Builders of radio-controlled helicopters, cars and small robots need a standard-size, high-speed digital position servo. It must drop into the frames and horns they already own, follow a 6 V receiver's pulses quickly, and stay tight after hard use. It works in dust, grass and vibration, from -10 to 45 °C; it is never immersed. The horn's lever is often driven into an obstacle, so full torque against a standstill is a normal event.

We make components for the hobby trade on our own lines and want 20,000 a year, in steady lots. We have, in house or at regular suppliers, stamping, gear cutting, die casting, bar turning, milling, extrusion, moulding of plastics, rubber and metal powder, heat treatment, grinding, plating and board assembly. Motors, bearings and connectors come from catalogues.

The frame has an opening of 41 × 20.6 mm and four screws on 48 × 10 mm. The lead must follow the body through that opening and end in the usual three-way receiver plug at 2.54 mm pitch. Horns have a 25-tooth, 5.9 mm spline and an M3 screw.

| Target | Value |
|---|---|
| Stall torque at 6 V | 10 kg·cm (0.98 N·m) |
| Speed at 6 V, unloaded | 60° in 0.07 s |
| Lasting load | 3.3 kg on a 10 mm horn (0.33 N·m) |
| Travel between hard ends | at least ±80° |
| Play at the horn | 1° at most |
| Depth below the frame's face | 28 mm at most |
| Overall height, with spline | 46 mm at most |
| Mass | 75 g at most |
| Works cost | €18 at most |

The designer's answer:

## What a blocked horn does

At stall, 0.98 N·m on a 10 mm horn is a side force of 98 N at the shaft's end. The same torque loads the last gear, the end stop and both shaft bearings, so stall sizes the structure. The lasting load sizes the heat path.

Speed sets the ratio. 60° in 0.07 s is 143 rpm. A 17 × 16 mm motor that runs at 20,800 rpm and stalls at 12 mN·m would do that at 146:1 if nothing dragged; we gear it 132.7:1, which leaves 9% for drag. To give 0.98 N·m the train must then pass 0.98 / (0.012 × 132.7) = 62%, or 89% at each of four meshes.

## Four meshes on three axes

The opening allows a body 20.2 mm wide. Walls of 1.3 mm leave 17.6 mm for the largest wheel, and that settles the number of stages.

| Choice | Taken | Alternative, and why it loses |
|---|---|---|
| Stages | four | Three need 5.1:1 each. Even at module 0.3, 12:61 teeth make a wheel 18.7 mm across, over 17.6 |
| Motor place | beside the output | In line with it, the lower bearing's boss and the sensor (7.5 mm below the gear deck) stack on the motor: 41.5 + 7.5 = 49 mm, over 46 |
| Rotor | hollow coil | 3 g at 7 mm radius reaches speed with a time constant of 27 ms; a solid iron armature of that size, 13.5 g, takes 64 ms |
| Case | aluminium band, nylon covers | All nylon: 3 W through 1.5 mm round the motor adds about 19 K. All aluminium: milled cavities break the cost aim, and about 10 g of covers doubles in weight |
| Angle sensor | potentiometer | A magnetic sensor needs a second board under the shaft, which the cost aim rules out |

The output is at y = -9.6 mm, a middle pin at 1.2 and a far pin at 10.8, directly above the motor. Gears 1 and 3 share the middle pin; gear 2 runs on the far one. The meshes are 12:52, 14:50, 12:36 and 14:40, which multiply to 132.7. The first two have module 0.3 and the others 0.4. The first three meshes all work out at 9.6 mm between centres, so two pins serve three gears.

Gear 2 is hat-shaped. It covers a small bridge that holds its pin over the motor's pinion.

## Where the teeth need steel

Working back from stall, the meshes carry 122, 54, 19 and 6 N. On the last, 130 N normal to 3.5 mm of face, with an equivalent radius of 0.71 mm, gives about 1,375 MPa of contact pressure. Hardened steel stands that, up to about 1.67 × 1,200 = 2,000 MPa.

Aluminium 7075 starts to yield in line contact at about 1.67 × 503 = 840 MPa. Wheel 3 in aluminium would see 870 MPa, so it is steel. Wheel 2 sees 680 MPa and can be aluminium, as can wheel 1, which also turns fastest.

The pinions have 12 to 14 teeth and would be undercut, so they are shifted by +0.4 module and their wheels by -0.4. In gears 1 to 3 the pinion's teeth continue as a turned-down stub, pressed into a serrated hole in its wheel. That carries torque without a key.

The gear pins are 2 mm. Gear 3 bends the middle one to about 480 MPa at stall, which is light for a hardened roller. A 3 mm pin would leave under 0.4 mm beneath pinion 1's teeth.

## The shaft between two bearings

The output gear runs in a 6 × 10 × 2.5 bearing above and a 4 × 10 × 3 below, 15.15 mm apart. With 98 N at the spline's tip, the upper carries 98 × 22 / 15.15 = 142 N from the horn and 64 N from the teeth: 206 N against a static rating of 218. The lower carries at most 111 N of 270.

Both bearings are pressed into nylon seats of 9.96 mm and slide on ground journals, so the gear lifts out by hand.

A pin 5.7 mm off the axis meets two shoulders in the top cover at ±95°, with 0.98 / 0.0057 = 172 N. The potentiometer, good for 220°, sits under the lower bearing. Its slit D-shaped tip springs into the shaft, so it reads the output without play and fits one way only.

## Case, heat and processes

At the lasting load the motor takes 0.33 / 0.98 of its 4.6 A: 1.55² × 1.3 Ω = 3.1 W. The case band holds the can in a 17.1 mm cradle and spreads that heat. Being one section from end to end, it is extruded.

The gear deck holds the lower ends of all axes. Milled, it would keep closer centres. The cost aim decides for moulding, and we tune the mould's seats on first shots.

| Pieces | Material | Process |
|---|---|---|
| Top cover, gear deck, bottom cover | PA6-GF30 | injection moulded |
| Middle case | aluminium 6063-T6 | extruded, sawn, milled, anodised |
| Output gear | stainless 420 | metal injection moulded; then tapped, hobbed to four tooth thicknesses, hardened, ground, sorted |
| Pinions 1 to 3, wheel 3 | 42CrMo4 | turned, hobbed, hardened; the wheel broached |
| Wheels 1 and 2 | aluminium 7075-T6 | turned, broached, hobbed, hard anodised |
| Motor pinion, three bushes | brass | turned, reamed; the pinion hobbed |
| Dust ring, lead grommet | NBR | compression moulded |
| Insulating pad, label | PET film | die-cut |
| Control board | FR4, four layers | etched, placed, reflowed |

The output gear is moulded because its blind D-shaped socket can't be drilled or broached through. Moulding gives socket, spline and stop-pin hole together.

Motor, potentiometer, bearings, gear pins, stop pin, thrust washer, connectors and screws are bought.

## Getting the lead through the frame

The board lies flat in the bottom cover, soldered to the motor's terminals. The 265 mm lead passes under it and leaves through a rubber grommet that reaches only 4.7 mm above the base. The servo therefore tilts in lead first: √(40.3² + 4.7²) = 40.6 mm, inside 41 on a thin frame plate.

Three 25 mm wires join the potentiometer to the board, with slack so the plug can be mated while the board hangs below the case. No wire crosses a moving joint.

## Order of assembly and service

1. One bush, the far pin and the lower bearing go into the deck, the other two bushes and the upper bearing into the top cover; motor and potentiometer are screwed to the deck.
2. The middle case slides over the motor; the board is plugged in, seated and soldered.
3. Gear 1 is lowered 0.27 mm to one side and slid under the far pin's hub. Only then does the middle pin go in, then its thrust washer.
4. Output gear, gear 2 and gear 3 follow. The top cover is held on and the play measured; if it is over 1°, gear 3 and the output gear lift out and an output gear with thicker teeth goes in. The train is then greased.
5. Top cover, bottom cover and four 28 mm screws from below close the case.

Removing those four screws frees both covers, and the train comes out in the reverse order.

## Check against the brief

- **Stall torque:** to be tested; it needs 62% through the train, and more to make up the volts lost in lead and bridge.
- **Speed:** to be tested. 20,800 / 132.7 gives 0.064 s, which leaves 9% for drag; whether that is enough, the test must show. It holds only once running; a start from rest takes about 0.064 + 0.027 = 0.09 s. If the buyer, still to be asked, counts that, the motor needs more torque and the train a lower ratio. A second mesh of 13:51, on the same centres, would give 20,800 / 145.7, or 0.070 s, and miss as soon as the train drags.
- **Lasting load:** to be tested for motor temperature. 3.1 W off 61 cm² at 10 W/m²K heats the case by 51 K, to 96 °C on a 45 °C day, and each two-second stall adds 55 J, some 45 K, to the rotor. If the coil's limit, still to be had from its maker, is passed, the case must shed heat to the frame. The firmware cuts the drive to a third within two seconds of a stall, but there is no current sensor or thermistor, and protection of the motor should that cut fail is missed. The board needs a fuse that rides out two-second stalls and opens if that cut fails; its rating has to be found by test at 45 °C.
- **Travel:** met in angle, ±95° against ±80°; the stress in the nylon shoulders at 172 N has yet to be worked out, and may call for wider ones.
- **Play:** to be tested with the graded output gears. Thinned teeth alone give 0.49°. With bore clearance we estimate 0.95° in mid-tolerance, and with a single tooth thickness about a third of servos would be over 1° from the scatter of moulded centres. That share means a standard deviation of 0.05 / 0.43 = 0.12°, so nearly all lie below 0.95 + 3 × 0.12 = 1.31°. The output gear therefore comes in four tooth thicknesses, picked to suit each servo's measured play; 0.02 mm more takes off 0.02 / 8 rad = 0.14°, and three such steps bring 1.31° down to 0.89°. Whether the thicker teeth turn freely in every train that needs them is to be tested. A servo passed at just under 1° has no room for wear, so the sorting limit must drop by what a life test shows.
- **Depth and height:** met, 25 of 28 and 41.5 of 46 mm.
- **Frame, horn and plug:** met on a thin frame plate, with a body of 40.3 × 20.2 mm, slots on 48 × 10 mm, a 25-tooth, 5.9 mm spline, M3 thread and 2.54 mm plug; tilting the lead through a thick plate is to be tested.
- **Mass:** met, 64 of 75 g.
- **Dust, vibration and temperature:** to be tested. A ring and a grommet close the two openings; there is no water rating.
- **Works cost:** not costed. Moulded deck and covers, an extruded band and a potentiometer serve it; the fuse and the measuring add to it. Parts and work must be priced against €18 before release.

The upper bearing is the weakest structural point worked out so far, with 6% in hand. A train more than 65% efficient would use that up; the firmware must then cap the duty at a standstill. A rotor stopped from full speed also throws ½ × 0.003 × 0.007² × 2,178² = 0.35 J into the train. That peak load has to be worked out, and bearing, teeth or stops enlarged to suit. Moulded centres can also bind a few trains, so each is turned through once the top cover is on.

The model that follows shows the output gear with the thinnest teeth. It doesn't yet have the fuse, which holds up its release for safety.

design.py (build123d, millimetres) builds the pieces and their assembly, and ends with product, the parts list, where each made piece names the folder of its shop programs. Its other words: bodies: what moves as one, the first standing still; joins: how the copies of a body hold; joints: a tree, each at 0 in the pose drawn; stops: copies that meet at the end of a range; couples: gears, screws, belts and cables; cables: drawn only; order: each copy with the way it comes from, and how far; show: about six seconds of the product at work; stands: false if it is held, hung or bolted down; mounted: what a wall, door or bench holds; yearly: how many are made in a year; spec: the ratings, loads, sizes and flows of such a product; drives: what moves each axis; tools: tool points with their payload; tolerances: datums, sizes and fits that matter, by piece. Part 1 of 2:

FILE: design.py
"""Standard-size coreless digital servo: 10 kg cm and 0.07 s per 60 degrees at 6 V."""
from collections import namedtuple
from math import acos, atan2, copysign, cos, degrees, hypot, pi, radians, sin, tan

from build123d import *


# Case. Names that end in _Z are heights above the base.
LENGTH, WIDTH, HEIGHT = 40.3, 20.2, 37.2
CORNER_R = 1
MIDDLE_Z, DECK_Z, COVER_Z = 4.5, 20, 24
SEAM = 0.1
DRAFT, INNER_DRAFT = 1, 0.6
WALL, INNER_R = 1.3, 0.4
LEAD_IN, SLIP = 0.3, 0.02
SCREW_X, SCREW_Y = 7.6, 17.65
SCREW_CLEAR_D, SCREW_PILOT_D, SCREW_LENGTH, TIP_ROOM = 2.15, 1.6, 28, 0.7
SPIGOT_D, SPIGOT_H = 3.65, 0.9
POST_R = 2
MOTOR_ROOM_D, MOTOR_ROOM_Z = 17.5, 3.5  # the bottom cover is relieved round the motor

# Axes: output, middle pin, and far pin over the motor
OUTPUT_Y = -9.6
MIDDLE_Y = OUTPUT_Y + 10.8
MOTOR_Y = MIDDLE_Y + 9.6
TRAVEL = 95  # degrees to each side of neutral

# Top cover
SHOULDER_Z, HOUSING_Z, BOSS_Z = 33, 36.3, 36.9
HOUSING_W, HOUSING_END_Y, HOUSING_SLOPE = 14.2, 15.7, 14
BOSS_D, RING_D, OPENING_D = 14.6, 11.2, 8.8
EDGE_R, BLEND_R, SLOT_R = 0.4, 0.7, 0.2
TAB_Z, TAB_T, TAB_SPAN, TAB_W, TAB_R = 25, 2.5, 54, 19.8, 2
MOUNT_X, MOUNT_Y, MOUNT_D, MOUNT_SLOT = 10, 48, 4.5, 2.5  # standard servo mounting pattern, 48 x 10
RIB_W, RIB_H, RIB_FLAT, RIB_NOSE = 1.3, 2.8, 1.3, 0.2
LABEL_W, LABEL_L, LABEL_R, LABEL_Y, LABEL_T = 11.6, 16.1, 0.8, 6.6, 0.2
LABEL_GAP = 0.2
CEILING_Z, HOUSING_CEILING_Z, HOUSING_ROOM_Y = 32, 35, -5.1
LIP_W, LIP_H, LIP_PLAY = 0.65, 0.8, 0.12
BUSH_BOSS_D, BUSH_PROUD, WEB_W = 6, 0.3, 1
STOP_RIB_Z, STOP_RIB_W = 29.3, 2.6  # bears the stop pin's 172 N at stall

# Gear deck
FLOOR_Z, DECK_SIDE = 21.2, 1.5
SWEEP_R = 8.35  # room for wheel 1
CRUSH_R, CRUSH, CRUSH_SHIFT = 0.5, 0.04, 1.3  # eight crush ribs on the lip centre the top cover
SEAT_SINK, SEAT_FLOOR = 0.2, 1  # the lower bearing lies in the floor, on a shoulder
PEG_D, PEG_PLAY, MOTOR_PEG_Y, MOTOR_PEG_H = 1.4, 0.1, -4.5, 0.9  # pegs clock the motor and the board
BOARD_POST_AT, BOARD_POST_D, BOARD_POST_GAP, BOARD_PEG_H = (-6.8, -12.6), 2.8, 0.15, 1.5
BRIDGE_D, BRIDGE_UNDER_Z, BRIDGE_Z = 7, 23.2, 24.4
HUB_D, HUB_Z, HUB_SWEEP_R = 4.5, 27.2, 7.8
SHUT_OFF = 3
SLIDE_IN = 0.27  # wheel 1 is lowered beside its place and slid this far under the hub

# Middle case
CRADLE_D, CRADLE_RAW_D, CRADLE_WALL = 17.1, 16.6, 1.2
CHANNEL_D, CHANNEL_THROAT = 2.6, 2
SOCKET_D, SOCKET_H = 3.8, 1.2
PROFILE_R = 0.5

# Bottom cover
BASE_T, BASE_EDGE_R = 1.2, 0.5
HEAD_Z, HEAD_ROOM_R, LEDGE_R, LEDGE_RELIEF = 2, 2.1, 3, 0.25
PAD_W, PAD_L, PAD_T, PAD_CORNER = 16.6, 35, 0.25, 4.6

# Gear train: four spur meshes, 132.7 to 1
Gear = namedtuple("Gear", "teeth module shift backlash")
PRESSURE_ANGLE, SHIFT = 20, 0.4
BACKLASH, FINE_BACKLASH, OUTPUT_BACKLASH = 0.03, 0.02, 0.015  # off each gear's teeth; the output gear is also made with teeth 0.02, 0.04 and 0.06 thicker, picked by measured play
MOTOR_PINION, WHEEL_1 = Gear(12, 0.3, SHIFT, BACKLASH), Gear(52, 0.3, -SHIFT, BACKLASH)
PINION_1, WHEEL_2 = Gear(14, 0.3, SHIFT, BACKLASH), Gear(50, 0.3, -SHIFT, BACKLASH)
PINION_2, WHEEL_3 = Gear(12, 0.4, SHIFT, BACKLASH), Gear(36, 0.4, -SHIFT, BACKLASH)
PINION_3, OUTPUT_WHEEL = Gear(14, 0.4, SHIFT, FINE_BACKLASH), Gear(40, 0.4, -SHIFT, OUTPUT_BACKLASH)
FACE_1, FACE_2, FACE_3, OUTPUT_FACE = 1.2, 1.5, 2.3, 3.5
HAT_D, HAT_BORE, HAT_H, HAT_T = 9.6, 7.6, 5.5, 1.4
PROUD = 0.1  # a pinion's end stands out of its wheel as a thrust face
GEAR_GAP, END_PLAY = 0.5, 0.25  # between wheels that overlap, and along each axis
SHIM_BORE, SHIM_D, SHIM_T = 2.1, 3.5, 0.2  # thrust washer between gears 1 and 3
EDGE_BREAK = 0.1

# Each pinion's teeth are turned down to a stub, which is pressed into a serrated hole in its wheel
Pinion = namedtuple("Pinion", "gear face stub_d stub_h pilot_d")
STEM_1 = Pinion(PINION_1, FACE_2 + 2 * GEAR_GAP - SHIM_T, 4.4, FACE_1 + PROUD, 3.75)
STEM_2 = Pinion(PINION_2, 2.9, 5.1, HAT_T + PROUD, 4.2)
STEM_3 = Pinion(PINION_3, OUTPUT_FACE + GEAR_GAP, 5.9, FACE_3 + PROUD, 5.2)  # the hardened wheel's pilot clears the fillets at the stub's roots
MOTOR_PINION_FACE = 1.6
PRESS, FLANK_PRESS = 0.03, 0.01

# Pins and bushes
PIN_D, RUNNING_D, PUSH_D, TIGHT_D = 2, 2.02, 2, 1.98  # the pins push into the bushes by hand and stand without play
LONG_PIN, SHORT_PIN, STOP_PIN = 13.8, 9.8, 5
STOP_PIN_R, STOP_PIN_DEPTH, STOP_PIN_BORE, STOP_PIN_SPRING = 5.7, 2.6, 1.1, 0.08
BUSH_D, COVER_BUSH_H, DECK_BUSH_H = 4, 2.1, 1.4
BUSH_PRESS, BUSH_FLANGE_D, BUSH_FLANGE_T = 0.04, 5, 0.4  # the bushes are knurled

# Limits under and over the drawn size, for the moulded seats of the gear train and the bores of its slow gears
BEARING_SEAT_LIMITS, BUSH_SEAT_LIMITS, PIN_SEAT_LIMITS, RUNNING_LIMITS = [-0.06, 0.035], [-0.04, 0.035], [-0.035, 0.03], [-0.004, 0.013]

# Heights in the gear train
GEAR_1_Z = DECK_Z + DECK_BUSH_H
SHIM_Z = GEAR_1_Z + STEM_1.stub_h + STEM_1.face
GEAR_3_Z = SHIM_Z + SHIM_T
WHEEL_2_Z = HUB_Z + STEM_2.stub_h - HAT_H
OUTPUT_Z = GEAR_3_Z
COVER_BUSH_Z = GEAR_3_Z + STEM_3.face + STEM_3.stub_h + END_PLAY
SHORT_PIN_Z = DECK_Z + LONG_PIN - SHORT_PIN
MOTOR_PINION_Z = FLOOR_Z + 0.1

# Output gear and its bearings
SPLINE_TEETH, SPLINE_D, SPLINE_ROOT_D, SPLINE_L = 25, 5.9, 5.3, 4  # 25T servo horn spline
SPLINE_LAND, SPLINE_CHAMFER = 0.14, 0.2
SPLINE_TOP_Z = 41.5
HORN_THREAD_D, HORN_THREAD_L, HORN_SINK_D = 3, 5, 3.4  # M3 horn screw
HORN_DRILL_D, HORN_CORE_L = 2.5, 9
Bearing = namedtuple("Bearing", "bore outside width")
UPPER_BEARING, LOWER_BEARING = Bearing(6, 10, 2.5), Bearing(4, 10, 3)  # MR106 and MR104, open
UPPER_BEARING_Z, LOWER_BEARING_Z = 33.4, FLOOR_Z - SEAT_SINK - LOWER_BEARING.width
# Each bearing is pressed into its nylon seat and slides on the output gear, which lifts out by hand
SEAT_PRESS, JOURNAL_PLAY = 0.04, 0.005
UPPER_SEAT_D, LOWER_SEAT_D = UPPER_BEARING.outside - SEAT_PRESS, LOWER_BEARING.outside - SEAT_PRESS
UPPER_JOURNAL_D, LOWER_JOURNAL_D = UPPER_BEARING.bore - JOURNAL_PLAY, LOWER_BEARING.bore - JOURNAL_PLAY
COLLAR_D, SHANK_D, SHANK_R = 6.4, 5, 0.5
KEY_D, KEY_FLAT, KEY_DEPTH = 2.3, 0.7, 5  # D-shaped socket: the sensor enters one way only
KEY_L, KEY_HEAD_L, KEY_SPRING, KEY_RELIEF, KEY_SLIT_W, KEY_SLIT_L = 4.5, 2, 0.04, 0.1, 0.4, 3.5
DUST_RING_BORE = 5.8  # bears on the journal
DUST_RING_T, DUST_RING_WALL, DUST_LIP_T, DUST_RING_SQUEEZE = 1.3, 0.6, 0.5, 0.2

# Motor
MOTOR_D, MOTOR_L, MOTOR_CRIMP, MOTOR_PILOT_D, MOTOR_PILOT_H = 17, 16, 1, 5, 1
MOTOR_SCREW_X, MOTOR_SCREW_D, MOTOR_SCREW_L, MOTOR_THREAD_L = 5.5, 1.6, 3, 2.4
COIL_D, COIL_T, COIL_L, COIL_DEPTH, AIR_GAP = 14.5, 0.6, 10.4, 3, 0.25
COIL_DISC_T, COMMUTATOR_D, COMMUTATOR_L, BRUSH_ROOM_D = 1, 3, 1.5, 5
MOTOR_KNURL_D = 2.04  # the shaft's end is knurled for the pinion
TERMINAL_X, TERMINAL_D, TERMINAL_L = 5.8, 0.8, 1.7

# Potentiometer
POT_Z = LOWER_BEARING_Z - SEAT_FLOOR
POT_W, POT_L, POT_H, POT_SHAFT_D = 10, 9.6, 4.5, 3
POT_PILOT_D, POT_PILOT_FLAT, POT_PILOT_H, POT_PILOT_PLAY = 7.5, 3.2, 0.8, 0.04
POT_SCREW_Y, POT_EAR_D, POT_EAR_T = 6.7, 3.6, 1
POT_SCREW_D, POT_SCREW_L, POT_SCREW_PILOT_D = 1.7, 5, 1.35
POT_PIN_Y, POT_PIN_W, POT_PIN_T, POT_PIN_L, POT_PITCH = 4.3, 0.9, 0.4, 1.5, 1.6
WIPER_D, WIPER_T, WIPER_PLAY = 7, 1.5, 0.05

# Control board
BOARD_Z, BOARD_T, BOARD_W, BOARD_L, BOARD_Y = 3, 0.8, 17, 36, 0.5
BOARD_NOTCH = 2.35  # from the screw axis
TERMINAL_HOLE_D, LEAD_HOLE_D, SENSOR_HOLE_D = 1.1, 1, 0.5
LEAD_HOLE_Y, LEAD_HOLE_PITCH = -14.8, 2.1

# The sensor's lead and its connector, Molex PicoBlade
HEADER_X, HEADER_Y, HEADER_PITCH = 6.2, -10.8, 1.25
HEADER_W, HEADER_L, HEADER_H, HEADER_WALL, HEADER_FLOOR = 3.2, 5.5, 4.2, 0.5, 1.2
HEADER_PIN_X, HEADER_PIN_D, HEADER_PIN_L = -0.45, 0.32, 1.8
SENSOR_PLUG_H, SENSOR_KEY_W, SENSOR_CRIMP_W, SENSOR_PLUG_GRIP = 4.5, 2.4, 0.9, 0.02
SENSOR_WIRE_D, SENSOR_WIRE_PITCH, SLACK_LOW_Z, SLACK_HIGH_Z = 0.7, 0.9, 10.2, 13.2

# Lead, grommet and plug. The outlet lies in the bottom cover, so that the servo tilts into a frame opening of 41 x 20.6.
WIRE_D, WIRE_PITCH = 1.2, 1.25
NOTCH_W, NOTCH_H, LEAD_Z = 5, MIDDLE_Z - BASE_T, 2.35  # the lead passes under the board
GROMMET_SQUEEZE = 0.35  # the middle case presses the neck onto the lead
FLANGE_W, FLANGE_T, SLEEVE_W, SLEEVE_L, SLEEVE_TAPER, GROMMET_EDGE_R = 6.6, 1.2, 5.6, 3.9, 3, 0.3
FLANGE_Z, FLANGE_H, FLANGE_R, INNER_FLANGE_T, SLEEVE_H, SLEEVE_R = 0.7, 4, 0.6, 0.9, 2.9, 1
PLUG_W, PLUG_L, PLUG_T, PLUG_PITCH = 7.8, 14, 2.6, 2.54  # JR servo plug
PLUG_KEY, CRIMP_W, CRIMP_L, CONTACT_W, CONTACT_L = 0.6, 1.7, 4, 0.9, 6
LATCH_W, LATCH_L, LATCH_Y, LATCH_DEPTH = 1.4, 3, 8.4, 0.3
PLUG_AT = (6, -55, PLUG_T / 2)
# The lead's middle core: x, y, z, heading, and how far the ribbon is turned on edge
LEAD_WAY = [(-4.6, -29.2, 2.2, 205, 90), (-13.5, -35.4, 2, 222, 90)]
LEAD_COIL = [(-25, -60, 2, 270, 90), (0, -85, 2, 0, 90), (23, -64, 2, 90, 90), (3, -44, 2, 180, 90), (-16, -62, 2, 270, 90), (1, -78, 2, 0, 90), (16, -65, 2, 90, 60)]

ON_FLOOR = (Align.CENTER, Align.CENTER, Align.MIN)
HANGING = (Align.CENTER, Align.CENTER, Align.MAX)
CORNERS = [(sx * SCREW_X, sy * SCREW_Y) for sy in (-1, 1) for sx in (-1, 1)]
LEAD_END = CORNERS[:2]  # the deck's two spigots; at the other end the motor sets it on the cradle
ONE_SIDE = CORNERS[::2]  # the bottom cover's two spigots, which let it on one way only


def polar(r, angle):
    return r * cos(radians(angle)), r * sin(radians(angle))


def level(z):
    return Plane.XY.offset(z)


def edges_at(part, z):
    return part.edges().filter_by(lambda e: abs(e.bounding_box().min.Z - z) < 1e-3 and abs(e.bounding_box().max.Z - z) < 1e-3)


def tip_d(gear):
    return gear.module * (gear.teeth + 2 + 2 * gear.shift)


def root_d(gear):
    return gear.module * (gear.teeth - 2.5 + 2 * gear.shift)


def base_d(gear):
    return gear.module * gear.teeth * cos(radians(PRESSURE_ANGLE))


def half_tooth(gear, r, backlash):
    """Half the angle that an involute tooth fills at the radius r."""
    involute = lambda a: tan(a) - a
    pressure = radians(PRESSURE_ANGLE)
    thickness = gear.module * (pi / 2 + 2 * gear.shift * tan(pressure)) - backlash
    return degrees(thickness / (gear.module * gear.teeth) + involute(pressure) - involute(acos(min(base_d(gear) / 2 / r, 1))))


def toothed(gear, outside=None, inside=None):
    """Outline of a spur gear, with a tooth on +x; or of the part of its teeth between two diameters."""
    tip, root, pitch = (outside or tip_d(gear)) / 2, (inside or root_d(gear)) / 2, 360 / gear.teeth
    flank = [(r, half_tooth(gear, r, gear.backlash)) for r in (root, (root + tip) / 2, tip)]
    with BuildSketch(mode=Mode.PRIVATE) as outline:
        with BuildLine():
            for k in range(gear.teeth):
                rising, falling = ([polar(r, k * pitch + side * half) for r, half in flank] for side in (-1, 1))
                ThreePointArc(*rising)
                ThreePointArc(rising[2], polar(tip, k * pitch), falling[2])
                ThreePointArc(*falling[::-1])
                ThreePointArc(falling[0], polar(root, (k + 0.5) * pitch), polar(root, (k + 1) * pitch - flank[0][1]))
        make_face()
    return outline.sketch


def serration(stem):
    """The broached hole that takes a pinion's stub. Its lands are round like the stub's, and centre the wheel."""
    return toothed(stem.gear._replace(backlash=stem.gear.backlash + FLANK_PRESS), stem.stub_d - PRESS, stem.pilot_d)


def spline_corners():
    pitch = 360 / SPLINE_TEETH
    crest, floor = degrees(SPLINE_LAND / SPLINE_D), pitch / 2 - degrees(SPLINE_LAND / SPLINE_ROOT_D)
    tooth = [(SPLINE_ROOT_D / 2, -floor), (SPLINE_D / 2, -crest), (SPLINE_D / 2, crest), (SPLINE_ROOT_D / 2, floor)]
    return [polar(r, k * pitch + angle) for k in range(SPLINE_TEETH) for r, angle in tooth]


def flatted(d, flat, grown=0):
    """A circle with one flat, toward +x."""
    with BuildSketch(mode=Mode.PRIVATE) as outline:
        Circle(d / 2 + grown)
        with Locations((flat + grown, 0)):
            Rectangle(d, d, align=(Align.MIN, Align.CENTER), mode=Mode.SUBTRACT)
    return outline.sketch


def corner_blocks(reach):
    """Four blocks that fill the case's corners, each to a radius round its screw."""
    with BuildSketch(mode=Mode.PRIVATE) as blocks:
        with GridLocations(2 * (SCREW_X + reach), 2 * (SCREW_Y + reach), 2, 2):
            RectangleRounded(4 * reach, 4 * reach, reach)
    return blocks.sketch


def at_walls(vertices, side=WALL):
    return [v for v in vertices if abs(v.X) > WIDTH / 2 - side - 0.01 or abs(v.Y) > LENGTH / 2 - WALL - 0.01]


def gear_room(depth, side=WALL):
    """The room inside the walls, between the four screw posts, from z = 0 up or down."""
    with BuildPart(mode=Mode.PRIVATE) as room:
        with BuildSketch():
            Rectangle(WIDTH - 2 * side, LENGTH - 2 * WALL)
            add(corner_blocks(POST_R), mode=Mode.SUBTRACT)
        extrude(amount=depth)
        draft(room.faces() - room.faces().filter_by(Plane.XY), Plane.XY, copysign(INNER_DRAFT, depth))
        fillet([edge for edge in room.edges() - edges_at(room, 0) if edge in edges_at(room, depth) or at_walls(edge.vertices(), side)], INNER_R)
    return room.part


def make_top_cover():
    at = lambda z: level(z - COVER_Z)
    lean = lambda z: (z - SHOULDER_Z) * tan(radians(HOUSING_SLOPE))
    tab_top, rib_top = TAB_Z + TAB_T, TAB_Z + TAB_T + RIB_H
    with BuildPart() as cover:
        # Body
        with BuildSketch(at(TAB_Z)) as plan:
            RectangleRounded(WIDTH, LENGTH, CORNER_R)
        extrude(plan.sketch, SHOULDER_Z - TAB_Z, taper=DRAFT)
        extrude(plan.sketch, COVER_Z + SEAM - TAB_Z)
        fillet(edges_at(cover, SHOULDER_Z - COVER_Z), EDGE_R)
        # Raised gear housing and output boss
        with BuildSketch(at(SHOULDER_Z)):
            with Locations((0, OUTPUT_Y)):
                RectangleRounded(HOUSING_W + 2 * lean(HOUSING_Z), HOUSING_END_Y - OUTPUT_Y + lean(HOUSING_Z), CORNER_R + lean(HOUSING_Z), align=(Align.CENTER, Align.MIN))
        extrude(amount=HOUSING_Z - SHOULDER_Z, taper=HOUSING_SLOPE)
        fillet(edges_at(cover, HOUSING_Z - COVER_Z), EDGE_R / 2)
        with Locations((0, OUTPUT_Y, SHOULDER_Z - COVER_Z)):
            Cone(BOSS_D / 2 + lean(BOSS_Z), BOSS_D / 2, BOSS_Z - SHOULDER_Z, align=ON_FLOOR, rotation=(0, 0, -90))
            Cylinder(RING_D / 2, HEIGHT - SHOULDER_Z, align=ON_FLOOR)
        shoulder = cover.faces().filter_by(Plane.XY).sort_by(Axis.Z)[1]
        fillet(shoulder.inner_wires()[0].edges(), BLEND_R)
        fillet(edges_at(cover, BOSS_Z - COVER_Z).sort_by(SortBy.RADIUS)[-1], EDGE_R / 2)
        fillet(edges_at(cover, HEIGHT - COVER_Z), EDGE_R / 2)
        with BuildSketch(at(HOUSING_Z)):
            with Locations((0, LABEL_Y)):
                RectangleRounded(LABEL_W + 2 * LABEL_GAP, LABEL_L + 2 * LABEL_GAP, LABEL_R + LABEL_GAP)
        extrude(amount=-LABEL_T, mode=Mode.SUBTRACT)
        # Mounting tabs with slotted holes and ribs
        with BuildSketch(at(TAB_Z)) as tabs:
            RectangleRounded(TAB_W, TAB_SPAN, TAB_R)
            with GridLocations(MOUNT_X, MOUNT_Y, 2, 2):
                Circle(MOUNT_D / 2, mode=Mode.SUBTRACT)
            with GridLocations(MOUNT_X, TAB_SPAN, 2, 2):
                Rectangle(MOUNT_SLOT, TAB_SPAN - MOUNT_Y, mode=Mode.SUBTRACT)
            fillet([v for v in tabs.vertices() if abs(abs(abs(v.X) - MOUNT_X / 2) - MOUNT_SLOT / 2) < 1e-3], SLOT_R)
        extrude(amount=TAB_T)
        with BuildSketch(Plane.YZ):
            half = [(TAB_SPAN / 2, tab_top), (TAB_SPAN / 2, tab_top + RIB_NOSE), (LENGTH / 2 + RIB_FLAT, rib_top)]
            Polygon(*[(y, z - COVER_Z) for y, z in half], *[(-y, z - COVER_Z) for y, z in half[::-1]], align=None)
        extrude(amount=RIB_W / 2, both=True)
        # Room for the gears, with the rebate for the deck's lip
        with BuildSketch(at(COVER_Z)):
            RectangleRounded(WIDTH - 2 * (WALL - LIP_W), LENGTH - 2 * (WALL - LIP_W), CORNER_R / 2)
        extrude(amount=LIP_H, mode=Mode.SUBTRACT)
        add(at(COVER_Z + LIP_H) * gear_room(CEILING_Z - COVER_Z - LIP_H), mode=Mode.SUBTRACT)
        with BuildSketch(at(CEILING_Z)):
            with Locations((0, HOUSING_ROOM_Y)):
                RectangleRounded(HOUSING_W - WALL / 2, HOUSING_END_Y - HOUSING_ROOM_Y - WALL / 4, CORNER_R + INNER_R, align=(Align.CENTER, Align.MIN))
        extrude(amount=HOUSING_CEILING_Z - CEILING_Z, taper=HOUSING_SLOPE, mode=Mode.SUBTRACT)
        fillet(edges_at(cover, HOUSING_CEILING_Z - COVER_Z), INNER_R)
        # Bearing seat
        seat_r, seat_top = UPPER_SEAT_D / 2, UPPER_BEARING_Z + UPPER_BEARING.width
        with BuildSketch(at(CEILING_Z)):
            with Locations((0, OUTPUT_Y)):
                Circle(seat_r + WALL)
        extrude(amount=HOUSING_CEILING_Z - CEILING_Z, taper=-DRAFT)
        with BuildSketch(Plane.XZ.offset(-OUTPUT_Y)):
            bore = [(0, CEILING_Z), (seat_r + LEAD_IN, CEILING_Z), (seat_r, UPPER_BEARING_Z), (seat_r, seat_top), (OPENING_D / 2, seat_top), (OPENING_D / 2, HEIGHT), (0, HEIGHT)]
            Polygon(*[(r, z - COVER_Z) for r, z in bore], align=None)
        revolve(axis=Axis((0, OUTPUT_Y, 0), (0, 0, 1)), mode=Mode.SUBTRACT)
        # Bosses for the pin bushes, tied by a web
        with BuildSketch(at(HOUSING_CEILING_Z)):
            with Locations((0, MIDDLE_Y), (0, MOTOR_Y)):
                Circle(BUSH_BOSS_D / 2)
            web_y = OUTPUT_Y + seat_r + WALL / 2
            with Locations((0, web_y)):
                Rectangle(WEB_W, HOUSING_END_Y - web_y, align=(Align.CENTER, Align.MIN))
        extrude(amount=COVER_BUSH_Z + BUSH_PROUD - HOUSING_CEILING_Z)
        with Locations(*[(0, y, COVER_BUSH_Z - COVER_Z) for y in (MIDDLE_Y, MOTOR_Y)]):
            Cylinder((BUSH_D - BUSH_PRESS) / 2, COVER_BUSH_H, align=ON_FLOOR, mode=Mode.SUBTRACT)
        # Shoulders that the stop pin meets
        for side in (-1, 1):
            with BuildSketch(at(STOP_RIB_Z)) as rib:
                with Locations(Pos(0, OUTPUT_Y) * Rot(0, 0, side * TRAVEL)):
                    with Locations((side * (PIN_D + STOP_PIN_SPRING + STOP_RIB_W) / 2, -seat_r)):
                        Rectangle(STOP_RIB_W, WIDTH / 2 - WALL / 2 - seat_r, align=(Align.CENTER, Align.MAX))
            extrude(amount=UPPER_BEARING_Z - STOP_RIB_Z - WALL / 2)
        # Pilot holes for the case screws
        with Locations(*[(x, y, LIP_H) for x, y in CORNERS]):
            depth = HEAD_Z + SCREW_LENGTH + TIP_ROOM - COVER_Z - LIP_H
            Cone(SCREW_PILOT_D / 2 + 0.02, SCREW_PILOT_D / 2 - 0.04, depth, align=ON_FLOOR, mode=Mode.SUBTRACT)
            Cone(SCREW_CLEAR_D / 2, SCREW_PILOT_D / 2, LEAD_IN, align=ON_FLOOR, mode=Mode.SUBTRACT)
    return cover.part


def peg(length):
    """A locating peg that hangs from z = 0."""
    with BuildPart(mode=Mode.PRIVATE) as pin:
        Cylinder(PEG_D / 2, length, align=HANGING)
        chamfer(edges_at(pin, -length), LEAD_IN)
    return pin.part


def make_gear_deck():
    at = lambda z: level(z - DECK_Z)
    floor = FLOOR_Z - DECK_Z
    with BuildPart() as deck:
        # Tray with a locating lip
        with BuildSketch():
            RectangleRounded(WIDTH, LENGTH, CORNER_R)
        extrude(amount=COVER_Z - DECK_Z, taper=INNER_DRAFT)
        with BuildSketch(at(COVER_Z)):
            inset = WALL - LIP_W + LIP_PLAY
            RectangleRounded(WIDTH - 2 * inset, LENGTH - 2 * inset, CORNER_R / 2)
        extrude(amount=LIP_H)
        chamfer(edges_at(deck, COVER_Z + LIP_H - DECK_Z), LEAD_IN, LEAD_IN / 2)
        add(at(COVER_Z + LIP_H) * gear_room(FLOOR_Z - COVER_Z - LIP_H, DECK_SIDE), mode=Mode.SUBTRACT)
        # Crush ribs at the solid corners take up the lip's play
        rib_inset = WALL - LIP_W + CRUSH_R - CRUSH
        for x, y in ((WIDTH / 2 - rib_inset, SCREW_Y - CRUSH_SHIFT), (SCREW_X - CRUSH_SHIFT, LENGTH / 2 - rib_inset)):
            with Locations(at(COVER_Z)), GridLocations(2 * x, 2 * y, 2, 2):
                Cylinder(CRUSH_R, LIP_H - LEAD_IN, align=ON_FLOOR)
                with Locations((0, 0, LIP_H - LEAD_IN)):
                    Cone(CRUSH_R, CRUSH_R - LEAD_IN, LEAD_IN, align=ON_FLOOR)
        # Bridge over the motor pinion, open toward wheel 1, with the seat of the far pin
        with BuildSketch(at(FLOOR_Z)):
            with Locations((0, MOTOR_Y)):
                Circle(BRIDGE_D / 2)
            with Locations((0, MIDDLE_Y)):
                Circle(SWEEP_R, mode=Mode.SUBTRACT)
        extrude(amount=BRIDGE_Z - FLOOR_Z, taper=DRAFT)
        with BuildSketch(at(BRIDGE_UNDER_Z)):
            with Locations((0, MOTOR_Y)):
                Circle(HUB_D / 2)
            with Locations((0, MIDDLE_Y)):
                Circle(HUB_SWEEP_R, mode=Mode.SUBTRACT)
        extrude(amount=HUB_Z - BRIDGE_UNDER_Z, taper=INNER_DRAFT)
        with Locations((0, MOTOR_Y, 0)):
            Cylinder(MOTOR_PILOT_D / 2 + 0.01, floor, align=ON_FLOOR, mode=Mode.SUBTRACT)
            Cone(MOTOR_PILOT_D / 2 + LEAD_IN, MOTOR_PILOT_D / 2, LEAD_IN, align=ON_FLOOR, mode=Mode.SUBTRACT)
        with Locations((0, MOTOR_Y, floor)):
            rise = BRIDGE_UNDER_Z - FLOOR_Z
            Cone(MOTOR_PILOT_D / 2 + 0.01, MOTOR_PILOT_D / 2 - rise * tan(radians(SHUT_OFF)), rise, align=ON_FLOOR, mode=Mode.SUBTRACT)
        with Locations((0, MOTOR_Y, HUB_Z - DECK_Z)):
            Cylinder(TIGHT_D / 2, HUB_Z - SHORT_PIN_Z, align=HANGING, mode=Mode.SUBTRACT)
        # Corner spigots, and the peg that clocks the motor
        with Locations(*LEAD_END):
            Cylinder(SPIGOT_D / 2, SPIGOT_H, align=HANGING)
        chamfer(edges_at(deck, -SPIGOT_H), LEAD_IN, LEAD_IN / 2)
        add(Pos(0, MOTOR_Y + MOTOR_PEG_Y) * peg(MOTOR_PEG_H))
        # Boss for the lower bearing, with the potentiometer's two screw bosses and the root of the board's post
        seat_r, ear_z = LOWER_SEAT_D / 2, POT_Z - POT_H + POT_EAR_T
        with BuildSketch():
            with Locations((0, OUTPUT_Y)):
                Circle(seat_r + WALL)
            SlotCenterPoint((BOARD_POST_AT[0] / 2, (BOARD_POST_AT[1] + OUTPUT_Y) / 2), BOARD_POST_AT, BOARD_POST_D + 2 * INNER_R)
        extrude(amount=POT_Z - DECK_Z)
        with Locations(*[(0, OUTPUT_Y + side * POT_SCREW_Y) for side in (-1, 1)]):
            Cone(POT_SCREW_D, POT_SCREW_D + 0.08, DECK_Z - ear_z, align=HANGING)
        with Locations(*[(0, OUTPUT_Y + side * POT_SCREW_Y, ear_z - DECK_Z) for side in (-1, 1)]):
            Cylinder(POT_SCREW_PILOT_D / 2, POT_SCREW_L - POT_EAR_T + TIP_ROOM, align=ON_FLOOR, mode=Mode.SUBTRACT)
        # Post that sets the board's lead end while the motor is soldered, and keeps it on its ledges
        post_end = BOARD_Z + BOARD_T + BOARD_POST_GAP
        with BuildSketch(at(POT_Z)):
            with Locations(BOARD_POST_AT):
                Circle(BOARD_POST_D / 2)
        extrude(amount=post_end - POT_Z, taper=INNER_DRAFT)
        add(Pos(*BOARD_POST_AT, post_end - DECK_Z) * peg(BOARD_PEG_H))
        # Bearing seat; the flatted hole in its shoulder centres and clocks the potentiometer
        with BuildSketch(Plane.XZ.offset(-OUTPUT_Y)):
            bore = [(0, LOWER_BEARING_Z), (seat_r, LOWER_BEARING_Z), (seat_r, FLOOR_Z - LEAD_IN), (seat_r + LEAD_IN / 2, FLOOR_Z), (0, FLOOR_Z)]
            Polygon(*[(r, z - DECK_Z) for r, z in bore], align=None)
        revolve(axis=Axis((0, OUTPUT_Y, 0), (0, 0, 1)), mode=Mode.SUBTRACT)
        extrude(at(POT_Z) * Pos(0, OUTPUT_Y) * flatted(POT_PILOT_D, POT_PILOT_FLAT, POT_PILOT_PLAY), SEAT_FLOOR, mode=Mode.SUBTRACT)
        # Holes for screws and bush
        with Locations(*[(x, y, -SPIGOT_H) for x, y in CORNERS]):
            Cone(SCREW_CLEAR_D / 2, SCREW_CLEAR_D / 2 + 0.06, COVER_Z + LIP_H - DECK_Z + SPIGOT_H, align=ON_FLOOR, mode=Mode.SUBTRACT)
        with Locations((-MOTOR_SCREW_X, MOTOR_Y), (MOTOR_SCREW_X, MOTOR_Y)):
            Cylinder(MOTOR_SCREW_D / 2 + 0.1, floor, align=ON_FLOOR, mode=Mode.SUBTRACT)
        with Locations((0, MIDDLE_Y)):
            Cylinder((BUSH_D - BUSH_PRESS) / 2, floor, align=ON_FLOOR, mode=Mode.SUBTRACT)
        with Locations((0, MIDDLE_Y, DECK_BUSH_H)):
            Cylinder(BUSH_FLANGE_D / 2 + 0.1, BUSH_FLANGE_T, align=HANGING, mode=Mode.SUBTRACT)
    return deck.part


def case_profile(cradle_d):
    """The extruded section: a bay for the electronics, the motor's cradle and four open screw channels."""
    with BuildSketch(mode=Mode.PRIVATE) as bay:
        with Locations((0, WALL - LENGTH / 2)):
            Rectangle(WIDTH - 2 * WALL, MOTOR_Y + LENGTH / 2 - WALL, align=(Align.CENTER, Align.MIN))
        with Locations((0, MOTOR_Y)):
            Circle(CRADLE_D / 2 + CRADLE_WALL, mode=Mode.SUBTRACT)
        add(corner_blocks(CHANNEL_D / 2 + CRADLE_WALL), mode=Mode.SUBTRACT)
        fillet(at_walls(bay.vertices()), PROFILE_R)
    with BuildSketch(mode=Mode.PRIVATE) as section:
        RectangleRounded(WIDTH, LENGTH, CORNER_R)
        add(bay.sketch, mode=Mode.SUBTRACT)
        with Locations((0, MOTOR_Y)):
            Circle(cradle_d / 2, mode=Mode.SUBTRACT)
        for x, y in CORNERS:
            with Locations((x, y)):
                Circle(CHANNEL_D / 2, mode=Mode.SUBTRACT)
            with Locations(Pos(x, y) * Rot(0, 0, degrees(atan2(copysign(MOTOR_Y, y) - y, -x)))):
                Rectangle(CHANNEL_D + CRADLE_WALL, CHANNEL_THROAT, align=(Align.MIN, Align.CENTER), mode=Mode.SUBTRACT)
    return section.sketch


def make_middle_case():
    height = DECK_Z - MIDDLE_Z
    with BuildPart() as case:
        extrude(case_profile(CRADLE_D), height)
        # Sockets for the spigots of deck and bottom cover
        with Locations(*ONE_SIDE):
            Cylinder(SOCKET_D / 2, SOCKET_H, align=ON_FLOOR, mode=Mode.SUBTRACT)
        with Locations(*[(x, y, height) for x, y in LEAD_END]):
            Cylinder(SOCKET_D / 2, SOCKET_H, align=HANGING, mode=Mode.SUBTRACT)
    return case.part


def make_bottom_cover():
    with BuildPart() as cover:
        with BuildSketch(level(MIDDLE_Z)):
            RectangleRounded(WIDTH, LENGTH, CORNER_R)
        extrude(amount=-MIDDLE_Z, taper=DRAFT)
        fillet(edges_at(cover, 0), BASE_EDGE_R)
        # Tray with a ledge for the board in each corner
        for post_r, top, bottom in ((POST_R, MIDDLE_Z, BOARD_Z), (LEDGE_R, BOARD_Z, BASE_T)):
            with BuildSketch(level(top)):
                Rectangle(WIDTH - 2 * WALL, LENGTH - 2 * WALL)
                add(corner_blocks(post_r), mode=Mode.SUBTRACT)
            extrude(amount=bottom - top, mode=Mode.SUBTRACT)
        # The motor's terminals set the board's height at that end, so the ledges there stand clear
        with BuildSketch(level(BOARD_Z)):
            Rectangle(WIDTH - 2 * WALL, LENGTH / 2 - WALL, align=(Align.CENTER, Align.MIN))
            add(corner_blocks(POST_R), mode=Mode.SUBTRACT)
        extrude(amount=-LEDGE_RELIEF, mode=Mode.SUBTRACT)
        fillet(edges_at(cover, BASE_T), INNER_R)
        # Lead-in for the board along both sides
        with BuildSketch(Plane.XZ.move(Pos(0, 0, MIDDLE_Z))):
            Trapezoid(WIDTH - 2 * WALL + 2 * LEAD_IN, 2 * LEAD_IN, 60, align=(Align.CENTER, Align.MIN), rotation=180)
        extrude(amount=SCREW_Y - LEDGE_R, both=True, mode=Mode.SUBTRACT)
        # Notch for the grommet, with a lead-in and room for its inner flange
        with BuildSketch(Plane.XZ.offset(LENGTH / 2)):
            half = [(NOTCH_W / 2, BASE_T), (NOTCH_W / 2, MIDDLE_Z - LEAD_IN), (NOTCH_W / 2 + LEAD_IN, MIDDLE_Z)]
            Polygon(*half, *[(-x, z) for x, z in half[::-1]], align=None)
        extrude(amount=-WALL, mode=Mode.SUBTRACT)
        with Locations((0, WALL - LENGTH / 2, BASE_T)):
            Box(FLANGE_W + INNER_R, INNER_FLANGE_T, NOTCH_H, align=(Align.CENTER, Align.MIN, Align.MIN), mode=Mode.SUBTRACT)
        # Spigots, screw holes and open corners for the screw heads
        with Locations(*[(x, y, MIDDLE_Z) for x, y in ONE_SIDE]):
            Cylinder(SPIGOT_D / 2, SPIGOT_H, align=ON_FLOOR)
        chamfer(edges_at(cover, MIDDLE_Z + SPIGOT_H), LEAD_IN, LEAD_IN / 2)
        extrude(corner_blocks(HEAD_ROOM_R), HEAD_Z, mode=Mode.SUBTRACT)
        with Locations(*[(x, y, HEAD_Z) for x, y in CORNERS]):
            Cone(SCREW_CLEAR_D / 2, SCREW_CLEAR_D / 2 + 0.04, MIDDLE_Z + SPIGOT_H - HEAD_Z, align=ON_FLOOR, mode=Mode.SUBTRACT)
        # Room for the motor's brush cap
        with Locations((0, MOTOR_Y, MOTOR_ROOM_Z)):
            Cylinder(MOTOR_ROOM_D / 2, MIDDLE_Z, align=ON_FLOOR, mode=Mode.SUBTRACT)
    return cover.part


def spline_chamfer():
    top, r = SPLINE_TOP_Z - LOWER_BEARING_Z, SPLINE_D / 2
    with BuildPart(mode=Mode.PRIVATE) as ring:
        with BuildSketch(Plane.XZ):
            Polygon((r - SPLINE_CHAMFER, top), (r + SPLINE_CHAMFER, top - 2 * SPLINE_CHAMFER), (r + SPLINE_CHAMFER, top), align=None)
        revolve(axis=Axis.Z)
    return ring.part


def output_pockets():
    """The sensor's socket with its lead-in, and the stop pin's hole, which is blind so that the cover shuts the pin in"""
    with BuildPart(mode=Mode.PRIVATE) as pockets:
        extrude(flatted(KEY_D, KEY_FLAT), KEY_DEPTH)
        Cone(KEY_D / 2 + LEAD_IN, KEY_FLAT / 2, KEY_D / 2 + LEAD_IN - KEY_FLAT / 2, align=ON_FLOOR)
        with Locations((0, -STOP_PIN_R, OUTPUT_Z + OUTPUT_FACE - LOWER_BEARING_Z)):
            Cylinder(PIN_D / 2, STOP_PIN_DEPTH, align=HANGING)
    return pockets.part


def make_output_gear():
    """Its lower end is z = 0."""
    top, under, shoulder = (z - LOWER_BEARING_Z for z in (SPLINE_TOP_Z, OUTPUT_Z, UPPER_BEARING_Z - END_PLAY))
    seat, foot = LOWER_BEARING.width, top - SPLINE_L
    with BuildPart() as gear:
        # Shaft with a journal at each end, and the wheel
        with BuildSketch(Plane.XZ):
            lower, upper = LOWER_JOURNAL_D / 2, UPPER_JOURNAL_D / 2
            Polygon((0, 0), (lower - LEAD_IN / 2, 0), (lower, LEAD_IN), (lower, seat), (SHANK_D / 2, seat), (SHANK_D / 2, under), (COLLAR_D / 2, under), (COLLAR_D / 2, shoulder),
                    (upper, shoulder), (upper, foot - LEAD_IN), (SPLINE_D / 2, foot), (0, foot), align=None)
        revolve(axis=Axis.Z)
        extrude(level(under) * toothed(OUTPUT_WHEEL), OUTPUT_FACE)
        fillet([edges_at(gear, z).sort_by(SortBy.LENGTH)[-1] for z in (under, under + OUTPUT_FACE)], SHANK_R)
        # Spline for the horn
        with BuildSketch(level(foot)):
            Polygon(*spline_corners(), align=None)
        extrude(amount=SPLINE_L)
        add(spline_chamfer(), mode=Mode.SUBTRACT)
        # Cored and tapped hole for the horn screw
        with BuildSketch(Plane.XZ):
            hole = [(0, 0), (HORN_SINK_D / 2, 0), (HORN_THREAD_D / 2, (HORN_SINK_D - HORN_THREAD_D) / 2), (HORN_THREAD_D / 2, HORN_THREAD_L), (HORN_DRILL_D / 2, HORN_THREAD_L), (HORN_DRILL_D / 2, HORN_CORE_L), (0, HORN_CORE_L)]
            Polygon(*[(r, top - z) for r, z in hole], align=None)
        revolve(axis=Axis.Z, mode=Mode.SUBTRACT)
        add(output_pockets(), mode=Mode.SUBTRACT)
    return gear.part


def flat_wheel(gear, face, stem):
    with BuildPart() as wheel:
        extrude(toothed(gear), face)
        extrude(serration(stem), face, mode=Mode.SUBTRACT)
    return wheel.part


def make_wheel_1():
    return flat_wheel(WHEEL_1, FACE_1, STEM_1)


def make_wheel_2():
    with BuildPart() as wheel:
        extrude(toothed(WHEEL_2), FACE_2)
        Cylinder(HAT_D / 2, HAT_H, align=ON_FLOOR)
        Cylinder(HAT_BORE / 2, HAT_H - HAT_T, align=ON_FLOOR, mode=Mode.SUBTRACT)
        extrude(serration(STEM_2), HAT_H, mode=Mode.SUBTRACT)
    return wheel.part


def make_wheel_3():
    return flat_wheel(WHEEL_3, FACE_3, STEM_3)


def stub_pinion(stem):
    """The stub stands on z = 0, the full teeth above it."""
    with BuildPart() as pinion:
        extrude(toothed(stem.gear), stem.stub_h + stem.face)
        with BuildSketch(Plane.XZ):
            stub_r, out = stem.stub_d / 2, tip_d(stem.gear)
            Polygon((stub_r - 2 * EDGE_BREAK, 0), (out, 0), (out, stem.stub_h), (stub_r, stem.stub_h), (stub_r, 2 * EDGE_BREAK), align=None)
        revolve(axis=Axis.Z, mode=Mode.SUBTRACT)
        Cylinder(RUNNING_D / 2, stem.stub_h + stem.face, align=ON_FLOOR, mode=Mode.SUBTRACT)
    return pinion.part


def make_pinion_1():
    return stub_pinion(STEM_1)


def make_pinion_2():
    return stub_pinion(STEM_2)


def make_pinion_3():
    return stub_pinion(STEM_3)


def make_motor_pinion():
    with BuildPart() as pinion:
        extrude(toothed(MOTOR_PINION), MOTOR_PINION_FACE)
        Cylinder(PIN_D / 2, MOTOR_PINION_FACE, align=ON_FLOOR, mode=Mode.SUBTRACT)
    return pinion.part


def bush(bore, height, flanged):
    with BuildPart() as sleeve:
        Cylinder(BUSH_D / 2, height, align=ON_FLOOR)
        chamfer(sleeve.edges().filter_by(GeomType.CIRCLE), 2 * EDGE_BREAK)
        if flanged:
            with Locations((0, 0, height)):
                Cylinder(BUSH_FLANGE_D / 2, BUSH_FLANGE_T, align=HANGING)
        Cylinder(bore / 2, height, align=ON_FLOOR, mode=Mode.SUBTRACT)
        chamfer(sleeve.edges().filter_by(GeomType.CIRCLE).group_by(SortBy.RADIUS)[0], EDGE_BREAK)
    return sleeve.part


def make_cover_bush():
    return bush(PUSH_D, COVER_BUSH_H, flanged=False)


def make_deck_bush():
    """Its flange is the thrust face of gear 1."""
    return bush(PUSH_D, DECK_BUSH_H, flanged=True)


def make_dust_ring():
    """A band that grips in the cover, and a lip that closes round the shaft."""
    band, lip, edge = (OPENING_D + DUST_RING_SQUEEZE) / 2, DUST_RING_BORE / 2, 2 * EDGE_BREAK
    with BuildPart() as ring:
        with BuildSketch(Plane.XZ):
            Polygon((band - DUST_RING_WALL, 0), (band - edge, 0), (band, edge), (band, DUST_RING_T - edge), (band - edge, DUST_RING_T), (lip, DUST_RING_T),
                    (lip, DUST_RING_T - DUST_LIP_T), align=None)
        revolve(axis=Axis.Z)
    return ring.part


def make_grommet():
    """The lead runs along y; the case's outer face is y = 0."""
    with BuildPart() as grommet:
        # Outer flange and sleeve
        with BuildSketch(Plane.XZ):
            with Locations((0, FLANGE_Z - LEAD_Z)):
                RectangleRounded(FLANGE_W, FLANGE_H, FLANGE_R, align=(Align.CENTER, Align.MIN))
        extrude(amount=FLANGE_T)
        with BuildSketch(Plane.XZ.offset(FLANGE_T)):
            RectangleRounded(SLEEVE_W, SLEEVE_H, SLEEVE_R)
        extrude(amount=SLEEVE_L, taper=SLEEVE_TAPER)
        fillet(grommet.faces().sort_by(Axis.Y)[0].edges(), GROMMET_EDGE_R)
        # Neck and inner flange
        with BuildSketch(Plane.XZ):
            with Locations((0, BASE_T + NOTCH_H / 2 - LEAD_Z)):
                RectangleRounded(NOTCH_W + GROMMET_SQUEEZE, NOTCH_H + GROMMET_SQUEEZE, 2 * EDGE_BREAK)
        extrude(amount=-WALL)
        with BuildSketch(Plane.XZ.offset(-WALL)):
            with Locations((0, BASE_T - LEAD_Z)):
                RectangleRounded(FLANGE_W, FLANGE_H, FLANGE_R, align=(Align.CENTER, Align.MIN))
        extrude(amount=-INNER_FLANGE_T)
        # Way for the lead
        with BuildSketch(Plane.XZ):
            SlotCenterToCenter(2 * WIRE_PITCH, WIRE_D)
        extrude(amount=2 * SLEEVE_L, both=True, mode=Mode.SUBTRACT)
    return grommet.part


def make_label():
    with BuildPart() as label:
        with BuildSketch():
            RectangleRounded(LABEL_W, LABEL_L, LABEL_R)
        extrude(amount=LABEL_T)
    return label.part


def pad_corners():
    quarter = [(PAD_W / 2, PAD_L / 2 - PAD_CORNER), (PAD_W / 2 - PAD_CORNER, PAD_L / 2 - PAD_CORNER), (PAD_W / 2 - PAD_CORNER, PAD_L / 2)]
    half = quarter + [(-x, y) for x, y in quarter[::-1]]
    return half + [(-x, -y) for x, y in half]


def make_insulating_pad():
    with BuildPart() as pad:
        with BuildSketch() as outline:
            Polygon(*pad_corners(), align=None)
            fillet(outline.vertices(), CORNER_R)
        extrude(amount=PAD_T)
    return pad.part


TERMINAL_HOLES = [(side * TERMINAL_X, MOTOR_Y) for side in (-1, 1)]
LEAD_HOLES = [(k * LEAD_HOLE_PITCH, LEAD_HOLE_Y) for k in (1, 0, -1)]
SENSOR_HOLES = [(HEADER_X + HEADER_PIN_X, HEADER_Y + k * HEADER_PITCH) for k in (1, 0, -1)]


def board_outline():
    with BuildSketch(mode=Mode.PRIVATE) as outline:
        with Locations((0, BOARD_Y)):
            Rectangle(BOARD_W, BOARD_L)
        add(corner_blocks(BOARD_NOTCH), mode=Mode.SUBTRACT)
    return outline.sketch


def make_control_board():
    with BuildPart() as board:
        extrude(board_outline(), BOARD_T)
        for holes, d in ((TERMINAL_HOLES, TERMINAL_HOLE_D), (LEAD_HOLES, LEAD_HOLE_D), (SENSOR_HOLES, SENSOR_HOLE_D), ([BOARD_POST_AT], PEG_D + PEG_PLAY)):
            with Locations(*holes):
                Cylinder(d / 2, BOARD_T, align=ON_FLOOR, mode=Mode.SUBTRACT)
    return board.part


# Bought parts

def coil_section(gap, commutator_d, shaft_r):
    """Half section of commutator, disc and coil, grown by a gap."""
    outer, inner = COIL_D / 2 + gap, COIL_D / 2 - COIL_T - gap
    rim, under = gap - COIL_DEPTH, -COIL_DEPTH - COIL_L - gap
    over, foot = under + COIL_DISC_T + 2 * gap, under - COMMUTATOR_L
    return [(0, foot), (commutator_d / 2, foot), (commutator_d / 2, under), (outer, under), (outer, rim), (inner, rim), (inner, over), (shaft_r, over)]


def make_motor_stator():
    """The mounting face is z = 0. Can, central magnet and brush cap are drawn as one"""
    seat = DECK_Z - MOTOR_L - BOARD_Z - BOARD_T
    with BuildPart() as stator:
        Cylinder(MOTOR_D / 2, MOTOR_L, align=HANGING)
        chamfer(edges_at(stator, 0), LEAD_IN)
        chamfer(edges_at(stator, -MOTOR_L), MOTOR_CRIMP)
        Cylinder(MOTOR_PILOT_D / 2, MOTOR_PILOT_H, align=ON_FLOOR)
        with BuildSketch(Plane.XZ):
            Polygon((0, MOTOR_PILOT_H), *coil_section(AIR_GAP, BRUSH_ROOM_D, PIN_D / 2 + SLIP), (PIN_D / 2 + SLIP, MOTOR_PILOT_H), align=None)
        revolve(axis=Axis.Z, mode=Mode.SUBTRACT)
        with Locations((-MOTOR_SCREW_X, 0), (MOTOR_SCREW_X, 0)):
            Cylinder(MOTOR_SCREW_D / 2, MOTOR_THREAD_L, align=HANGING, mode=Mode.SUBTRACT)
        with Locations((0, MOTOR_PEG_Y)):
            Cylinder((PEG_D + PEG_PLAY) / 2, 2 * MOTOR_PEG_H, align=HANGING, mode=Mode.SUBTRACT)
        with Locations(*[(x, 0, -MOTOR_L) for x, _ in TERMINAL_HOLES]):
            Cylinder(TERMINAL_D, seat, align=HANGING)
            Cylinder(TERMINAL_D / 2, TERMINAL_L, align=HANGING)
    return stator.part


def make_motor_rotor():
    """Shaft, commutator and hollow coil."""
    seat, edge = MOTOR_PINION_Z - DECK_Z, 2 * EDGE_BREAK
    end = seat + MOTOR_PINION_FACE
    with BuildPart() as rotor:
        with BuildSketch(Plane.XZ):
            knurl = [(PIN_D / 2, seat), (MOTOR_KNURL_D / 2, seat), (MOTOR_KNURL_D / 2, end - edge), (PIN_D / 2 - edge, end)]
            Polygon((0, end), *coil_section(0, COMMUTATOR_D, PIN_D / 2), *knurl, align=None)
        revolve(axis=Axis.Z)
    return rotor.part


def make_potentiometer_body():
    """The face against the deck is z = 0."""
    with BuildPart() as body:
        with BuildSketch():
            RectangleRounded(POT_W, POT_L, CORNER_R)
        extrude(amount=-POT_H)
        extrude(flatted(POT_PILOT_D, POT_PILOT_FLAT), POT_PILOT_H)
        chamfer(edges_at(body, POT_PILOT_H), LEAD_IN)
        with BuildSketch(level(-POT_H)):
            SlotCenterToCenter(2 * POT_SCREW_Y, POT_EAR_D, rotation=90)
            with Locations((0, -POT_SCREW_Y), (0, POT_SCREW_Y)):
                Circle(POT_SCREW_D / 2 + 0.1, mode=Mode.SUBTRACT)
        extrude(amount=POT_EAR_T)
        with Locations(*[(k * POT_PITCH, POT_PIN_Y, -POT_H) for k in (-1, 0, 1)]):
            Box(POT_PIN_W, POT_PIN_T, POT_PIN_L, align=HANGING)
        with Locations((0, 0, POT_EAR_T - POT_H)):
            Cylinder(POT_SHAFT_D / 2 + SLIP, 2 * POT_H, align=ON_FLOOR, mode=Mode.SUBTRACT)
            Cylinder(WIPER_D / 2 + AIR_GAP, WIPER_T + 2 * WIPER_PLAY, align=ON_FLOOR, mode=Mode.SUBTRACT)
    return body.part

def make_potentiometer_shaft():
    """Wiper disc and shaft; its D-shaped tip is slit and springs against the socket's flat, so that the angle is read without play."""
    foot, end = POT_EAR_T - POT_H + WIPER_PLAY, SEAT_FLOOR + KEY_L
    with BuildPart() as shaft:
        with Locations((0, 0, foot)):
            Cylinder(WIPER_D / 2, WIPER_T, align=ON_FLOOR)
            Cylinder(POT_SHAFT_D / 2, POT_PILOT_H / 2 - foot, align=ON_FLOOR)
        extrude(flatted(KEY_D, KEY_FLAT, -KEY_RELIEF), end - KEY_HEAD_L)
        with BuildSketch(level(end - LEAD_IN)) as head:
            with Locations((-KEY_SPRING - KEY_RELIEF / 2, 0)):
                add(flatted(KEY_D - KEY_RELIEF, KEY_FLAT + 2 * KEY_SPRING + KEY_RELIEF / 2))
        extrude(head.sketch, LEAD_IN - KEY_HEAD_L)
        extrude(head.sketch, LEAD_IN, taper=30)
        with Locations(((KEY_FLAT - KEY_D / 2) / 2, 0, end)):
            Box(KEY_SLIT_W, POT_SHAFT_D, KEY_SLIT_L, align=HANGING, mode=Mode.SUBTRACT)
    return shaft.part


def sensor_plug_section(grown):
    """The plug's outline, with the rib that keys it."""
    with BuildSketch(mode=Mode.PRIVATE) as outline:
        Rectangle(HEADER_W - 2 * HEADER_WALL + grown, HEADER_L - 2 * HEADER_WALL + grown)
        Rectangle(HEADER_W / 2, SENSOR_KEY_W + grown, align=(Align.MAX, Align.CENTER))
    return outline.sketch


def make_sensor_socket():
    """It stands on the board at z = 0. The contacts in its well are left out"""
    with BuildPart() as socket:
        Box(HEADER_W, HEADER_L, HEADER_H, align=ON_FLOOR)
        extrude(level(HEADER_FLOOR) * sensor_plug_section(0), HEADER_H, mode=Mode.SUBTRACT)
        with Locations(*[(x - HEADER_X, y - HEADER_Y) for x, y in SENSOR_HOLES]):
            Cylinder(HEADER_PIN_D / 2, HEADER_PIN_L, align=HANGING)
    return socket.part


def make_sensor_plug():
    with BuildPart() as plug:
        extrude(sensor_plug_section(SENSOR_PLUG_GRIP), SENSOR_PLUG_H)
        chamfer(edges_at(plug, 0), LEAD_IN)
        with Locations((0, 0, SENSOR_PLUG_H)), GridLocations(0, HEADER_PITCH, 1, 3):
            Box(SENSOR_CRIMP_W, SENSOR_CRIMP_W, SENSOR_PLUG_H / 2, align=HANGING, mode=Mode.SUBTRACT)
    return plug.part


def bearing_ring(bearing, outer):
    """The balls and their cage are drawn as one with the outer ring"""
    land = bearing.bore / 2 + (bearing.outside - bearing.bore) * 0.15
    with BuildPart() as ring:
        with BuildSketch():
            Circle(bearing.outside / 2 if outer else land)
            Circle(land + SLIP if outer else bearing.bore / 2, mode=Mode.SUBTRACT)
        extrude(amount=bearing.width)
        chamfer(ring.edges().filter_by(GeomType.CIRCLE).group_by(SortBy.RADIUS)[-1 if outer else 0], EDGE_BREAK)
        if outer:
            with Locations((0, 0, 0), (0, 0, bearing.width)):
                Cylinder(bearing.outside / 2 - (land - bearing.bore / 2), 0.4, mode=Mode.SUBTRACT)
    return ring.part


def make_upper_bearing_inner():
    return bearing_ring(UPPER_BEARING, False)


def make_upper_bearing_outer():
    return bearing_ring(UPPER_BEARING, True)


def make_lower_bearing_inner():
    return bearing_ring(LOWER_BEARING, False)


def make_lower_bearing_outer():
    return bearing_ring(LOWER_BEARING, True)


def roller(length):
    with BuildPart() as pin:
        Cylinder(PIN_D / 2, length, align=ON_FLOOR)
        chamfer(pin.edges().filter_by(GeomType.CIRCLE), 2 * EDGE_BREAK)
    return pin.part


def make_long_pin():
    return roller(LONG_PIN)


def make_short_pin():
    return roller(SHORT_PIN)


def make_thrust_washer():
    with BuildPart() as washer:
        Cylinder(SHIM_D / 2, SHIM_T, align=ON_FLOOR)
        Cylinder(SHIM_BORE / 2, SHIM_T, align=ON_FLOOR, mode=Mode.SUBTRACT)
    return washer.part


def make_stop_pin():
    """Free, the coil is 2.11 to 2.21 across; it is drawn as a tube that the hole has nearly closed"""
    with BuildPart() as pin:
        Cylinder((PIN_D + STOP_PIN_SPRING) / 2, STOP_PIN, align=ON_FLOOR)
        chamfer(pin.edges().filter_by(GeomType.CIRCLE), 2 * EDGE_BREAK)
        Cylinder(STOP_PIN_BORE / 2, STOP_PIN, align=ON_FLOOR, mode=Mode.SUBTRACT)
    return pin.part


def pan_screw(d, length, head_d, head_h, point):
    with BuildPart() as screw:
        Cylinder(head_d / 2, head_h, align=ON_FLOOR)
        fillet(edges_at(screw, head_h), head_h / 2)
        with Locations((0, 0, head_h)):
            for turn in (0, 90):
                Box(d, d / 4, head_h / 2, align=HANGING, rotation=(0, 0, turn), mode=Mode.SUBTRACT)
        with BuildSketch(Plane.XZ):
            Polygon((0, 0), (0, -length), (d / 2 - min(point, 0.4 * d), -length), (d / 2, point - length), (d / 2, 0), align=None)
        revolve(axis=Axis.Z)
    return screw.part


def make_case_screw():
    return pan_screw(2, SCREW_LENGTH, head_d=3.8, head_h=1.66, point=1.6)


def make_motor_screw():
    return pan_screw(MOTOR_SCREW_D, MOTOR_SCREW_L, head_d=3.2, head_h=1.3, point=0.2)


def make_sensor_screw():
    return pan_screw(POT_SCREW_D, POT_SCREW_L, head_d=3.2, head_h=1.41, point=1.36)


def make_plug():
    """Keyed by two bevelled edges; the wires enter at y = 0 and the sockets open toward +y."""
    with BuildPart() as plug:
        Box(PLUG_W, PLUG_L, PLUG_T, align=(Align.CENTER, Align.MIN, Align.CENTER))
        chamfer(plug.edges().filter_by(Axis.Y).group_by(Axis.Z)[-1], PLUG_KEY)
        with GridLocations(PLUG_PITCH, 0, 3, 1):
            Box(CRIMP_W, 2 * CRIMP_L, CRIMP_W, mode=Mode.SUBTRACT)
            with Locations((0, PLUG_L, 0)):
                Box(CONTACT_W, 2 * CONTACT_L, CONTACT_W, mode=Mode.SUBTRACT)
            with Locations((0, LATCH_Y, -PLUG_T / 2)):
                Box(LATCH_W, LATCH_L, LATCH_DEPTH, align=ON_FLOOR, mode=Mode.SUBTRACT)
    return plug.part


def meshing(gear, mate, mate_turn, toward):
    """The turn that puts a gear's gaps on its mate's teeth; toward is the way from the mate to the gear."""
    return (toward + 180 - (180 - (toward - mate_turn) * mate.teeth) / gear.teeth) % (360 / gear.teeth)


# Pinion 3 is fitted stub up, so its teeth keep their places when it is turned over about x
TURN_3 = meshing(PINION_3, OUTPUT_WHEEL, 0, 90)
TURN_2 = meshing(PINION_2, WHEEL_3, TURN_3, 90)
TURN_1 = meshing(PINION_1, WHEEL_2, TURN_2, -90)
TURN_MOTOR = meshing(MOTOR_PINION, WHEEL_1, TURN_1, 90)


def place(y, z, turn=0, x=0, over=False):
    return Pos(x, y, z) * Rot(0, 0, turn) * Rot(180 * over, 0, 0)


if __name__ == "__main__":
    cover_bush, case_screw, motor_screw, sensor_screw = make_cover_bush(), make_case_screw(), make_motor_screw(), make_sensor_screw()
    assembly = Compound(children=[
        place(0, DECK_Z) * make_gear_deck(),  # Gear deck-1
        place(0, COVER_Z) * make_top_cover(),  # Top cover-1
        place(0, MIDDLE_Z) * make_middle_case(),  # Middle case-1
        place(0, 0) * make_bottom_cover(),  # Bottom cover-1
        place(LABEL_Y, HOUSING_Z - LABEL_T) * make_label(),  # Label-1
        place(OUTPUT_Y, HEIGHT - DUST_RING_T) * make_dust_ring(),  # Dust ring-1
        place(OUTPUT_Y, LOWER_BEARING_Z) * make_output_gear(),  # Output gear-1
        place(OUTPUT_Y - STOP_PIN_R, OUTPUT_Z + OUTPUT_FACE - STOP_PIN_DEPTH) * make_stop_pin(),  # Stop pin-1
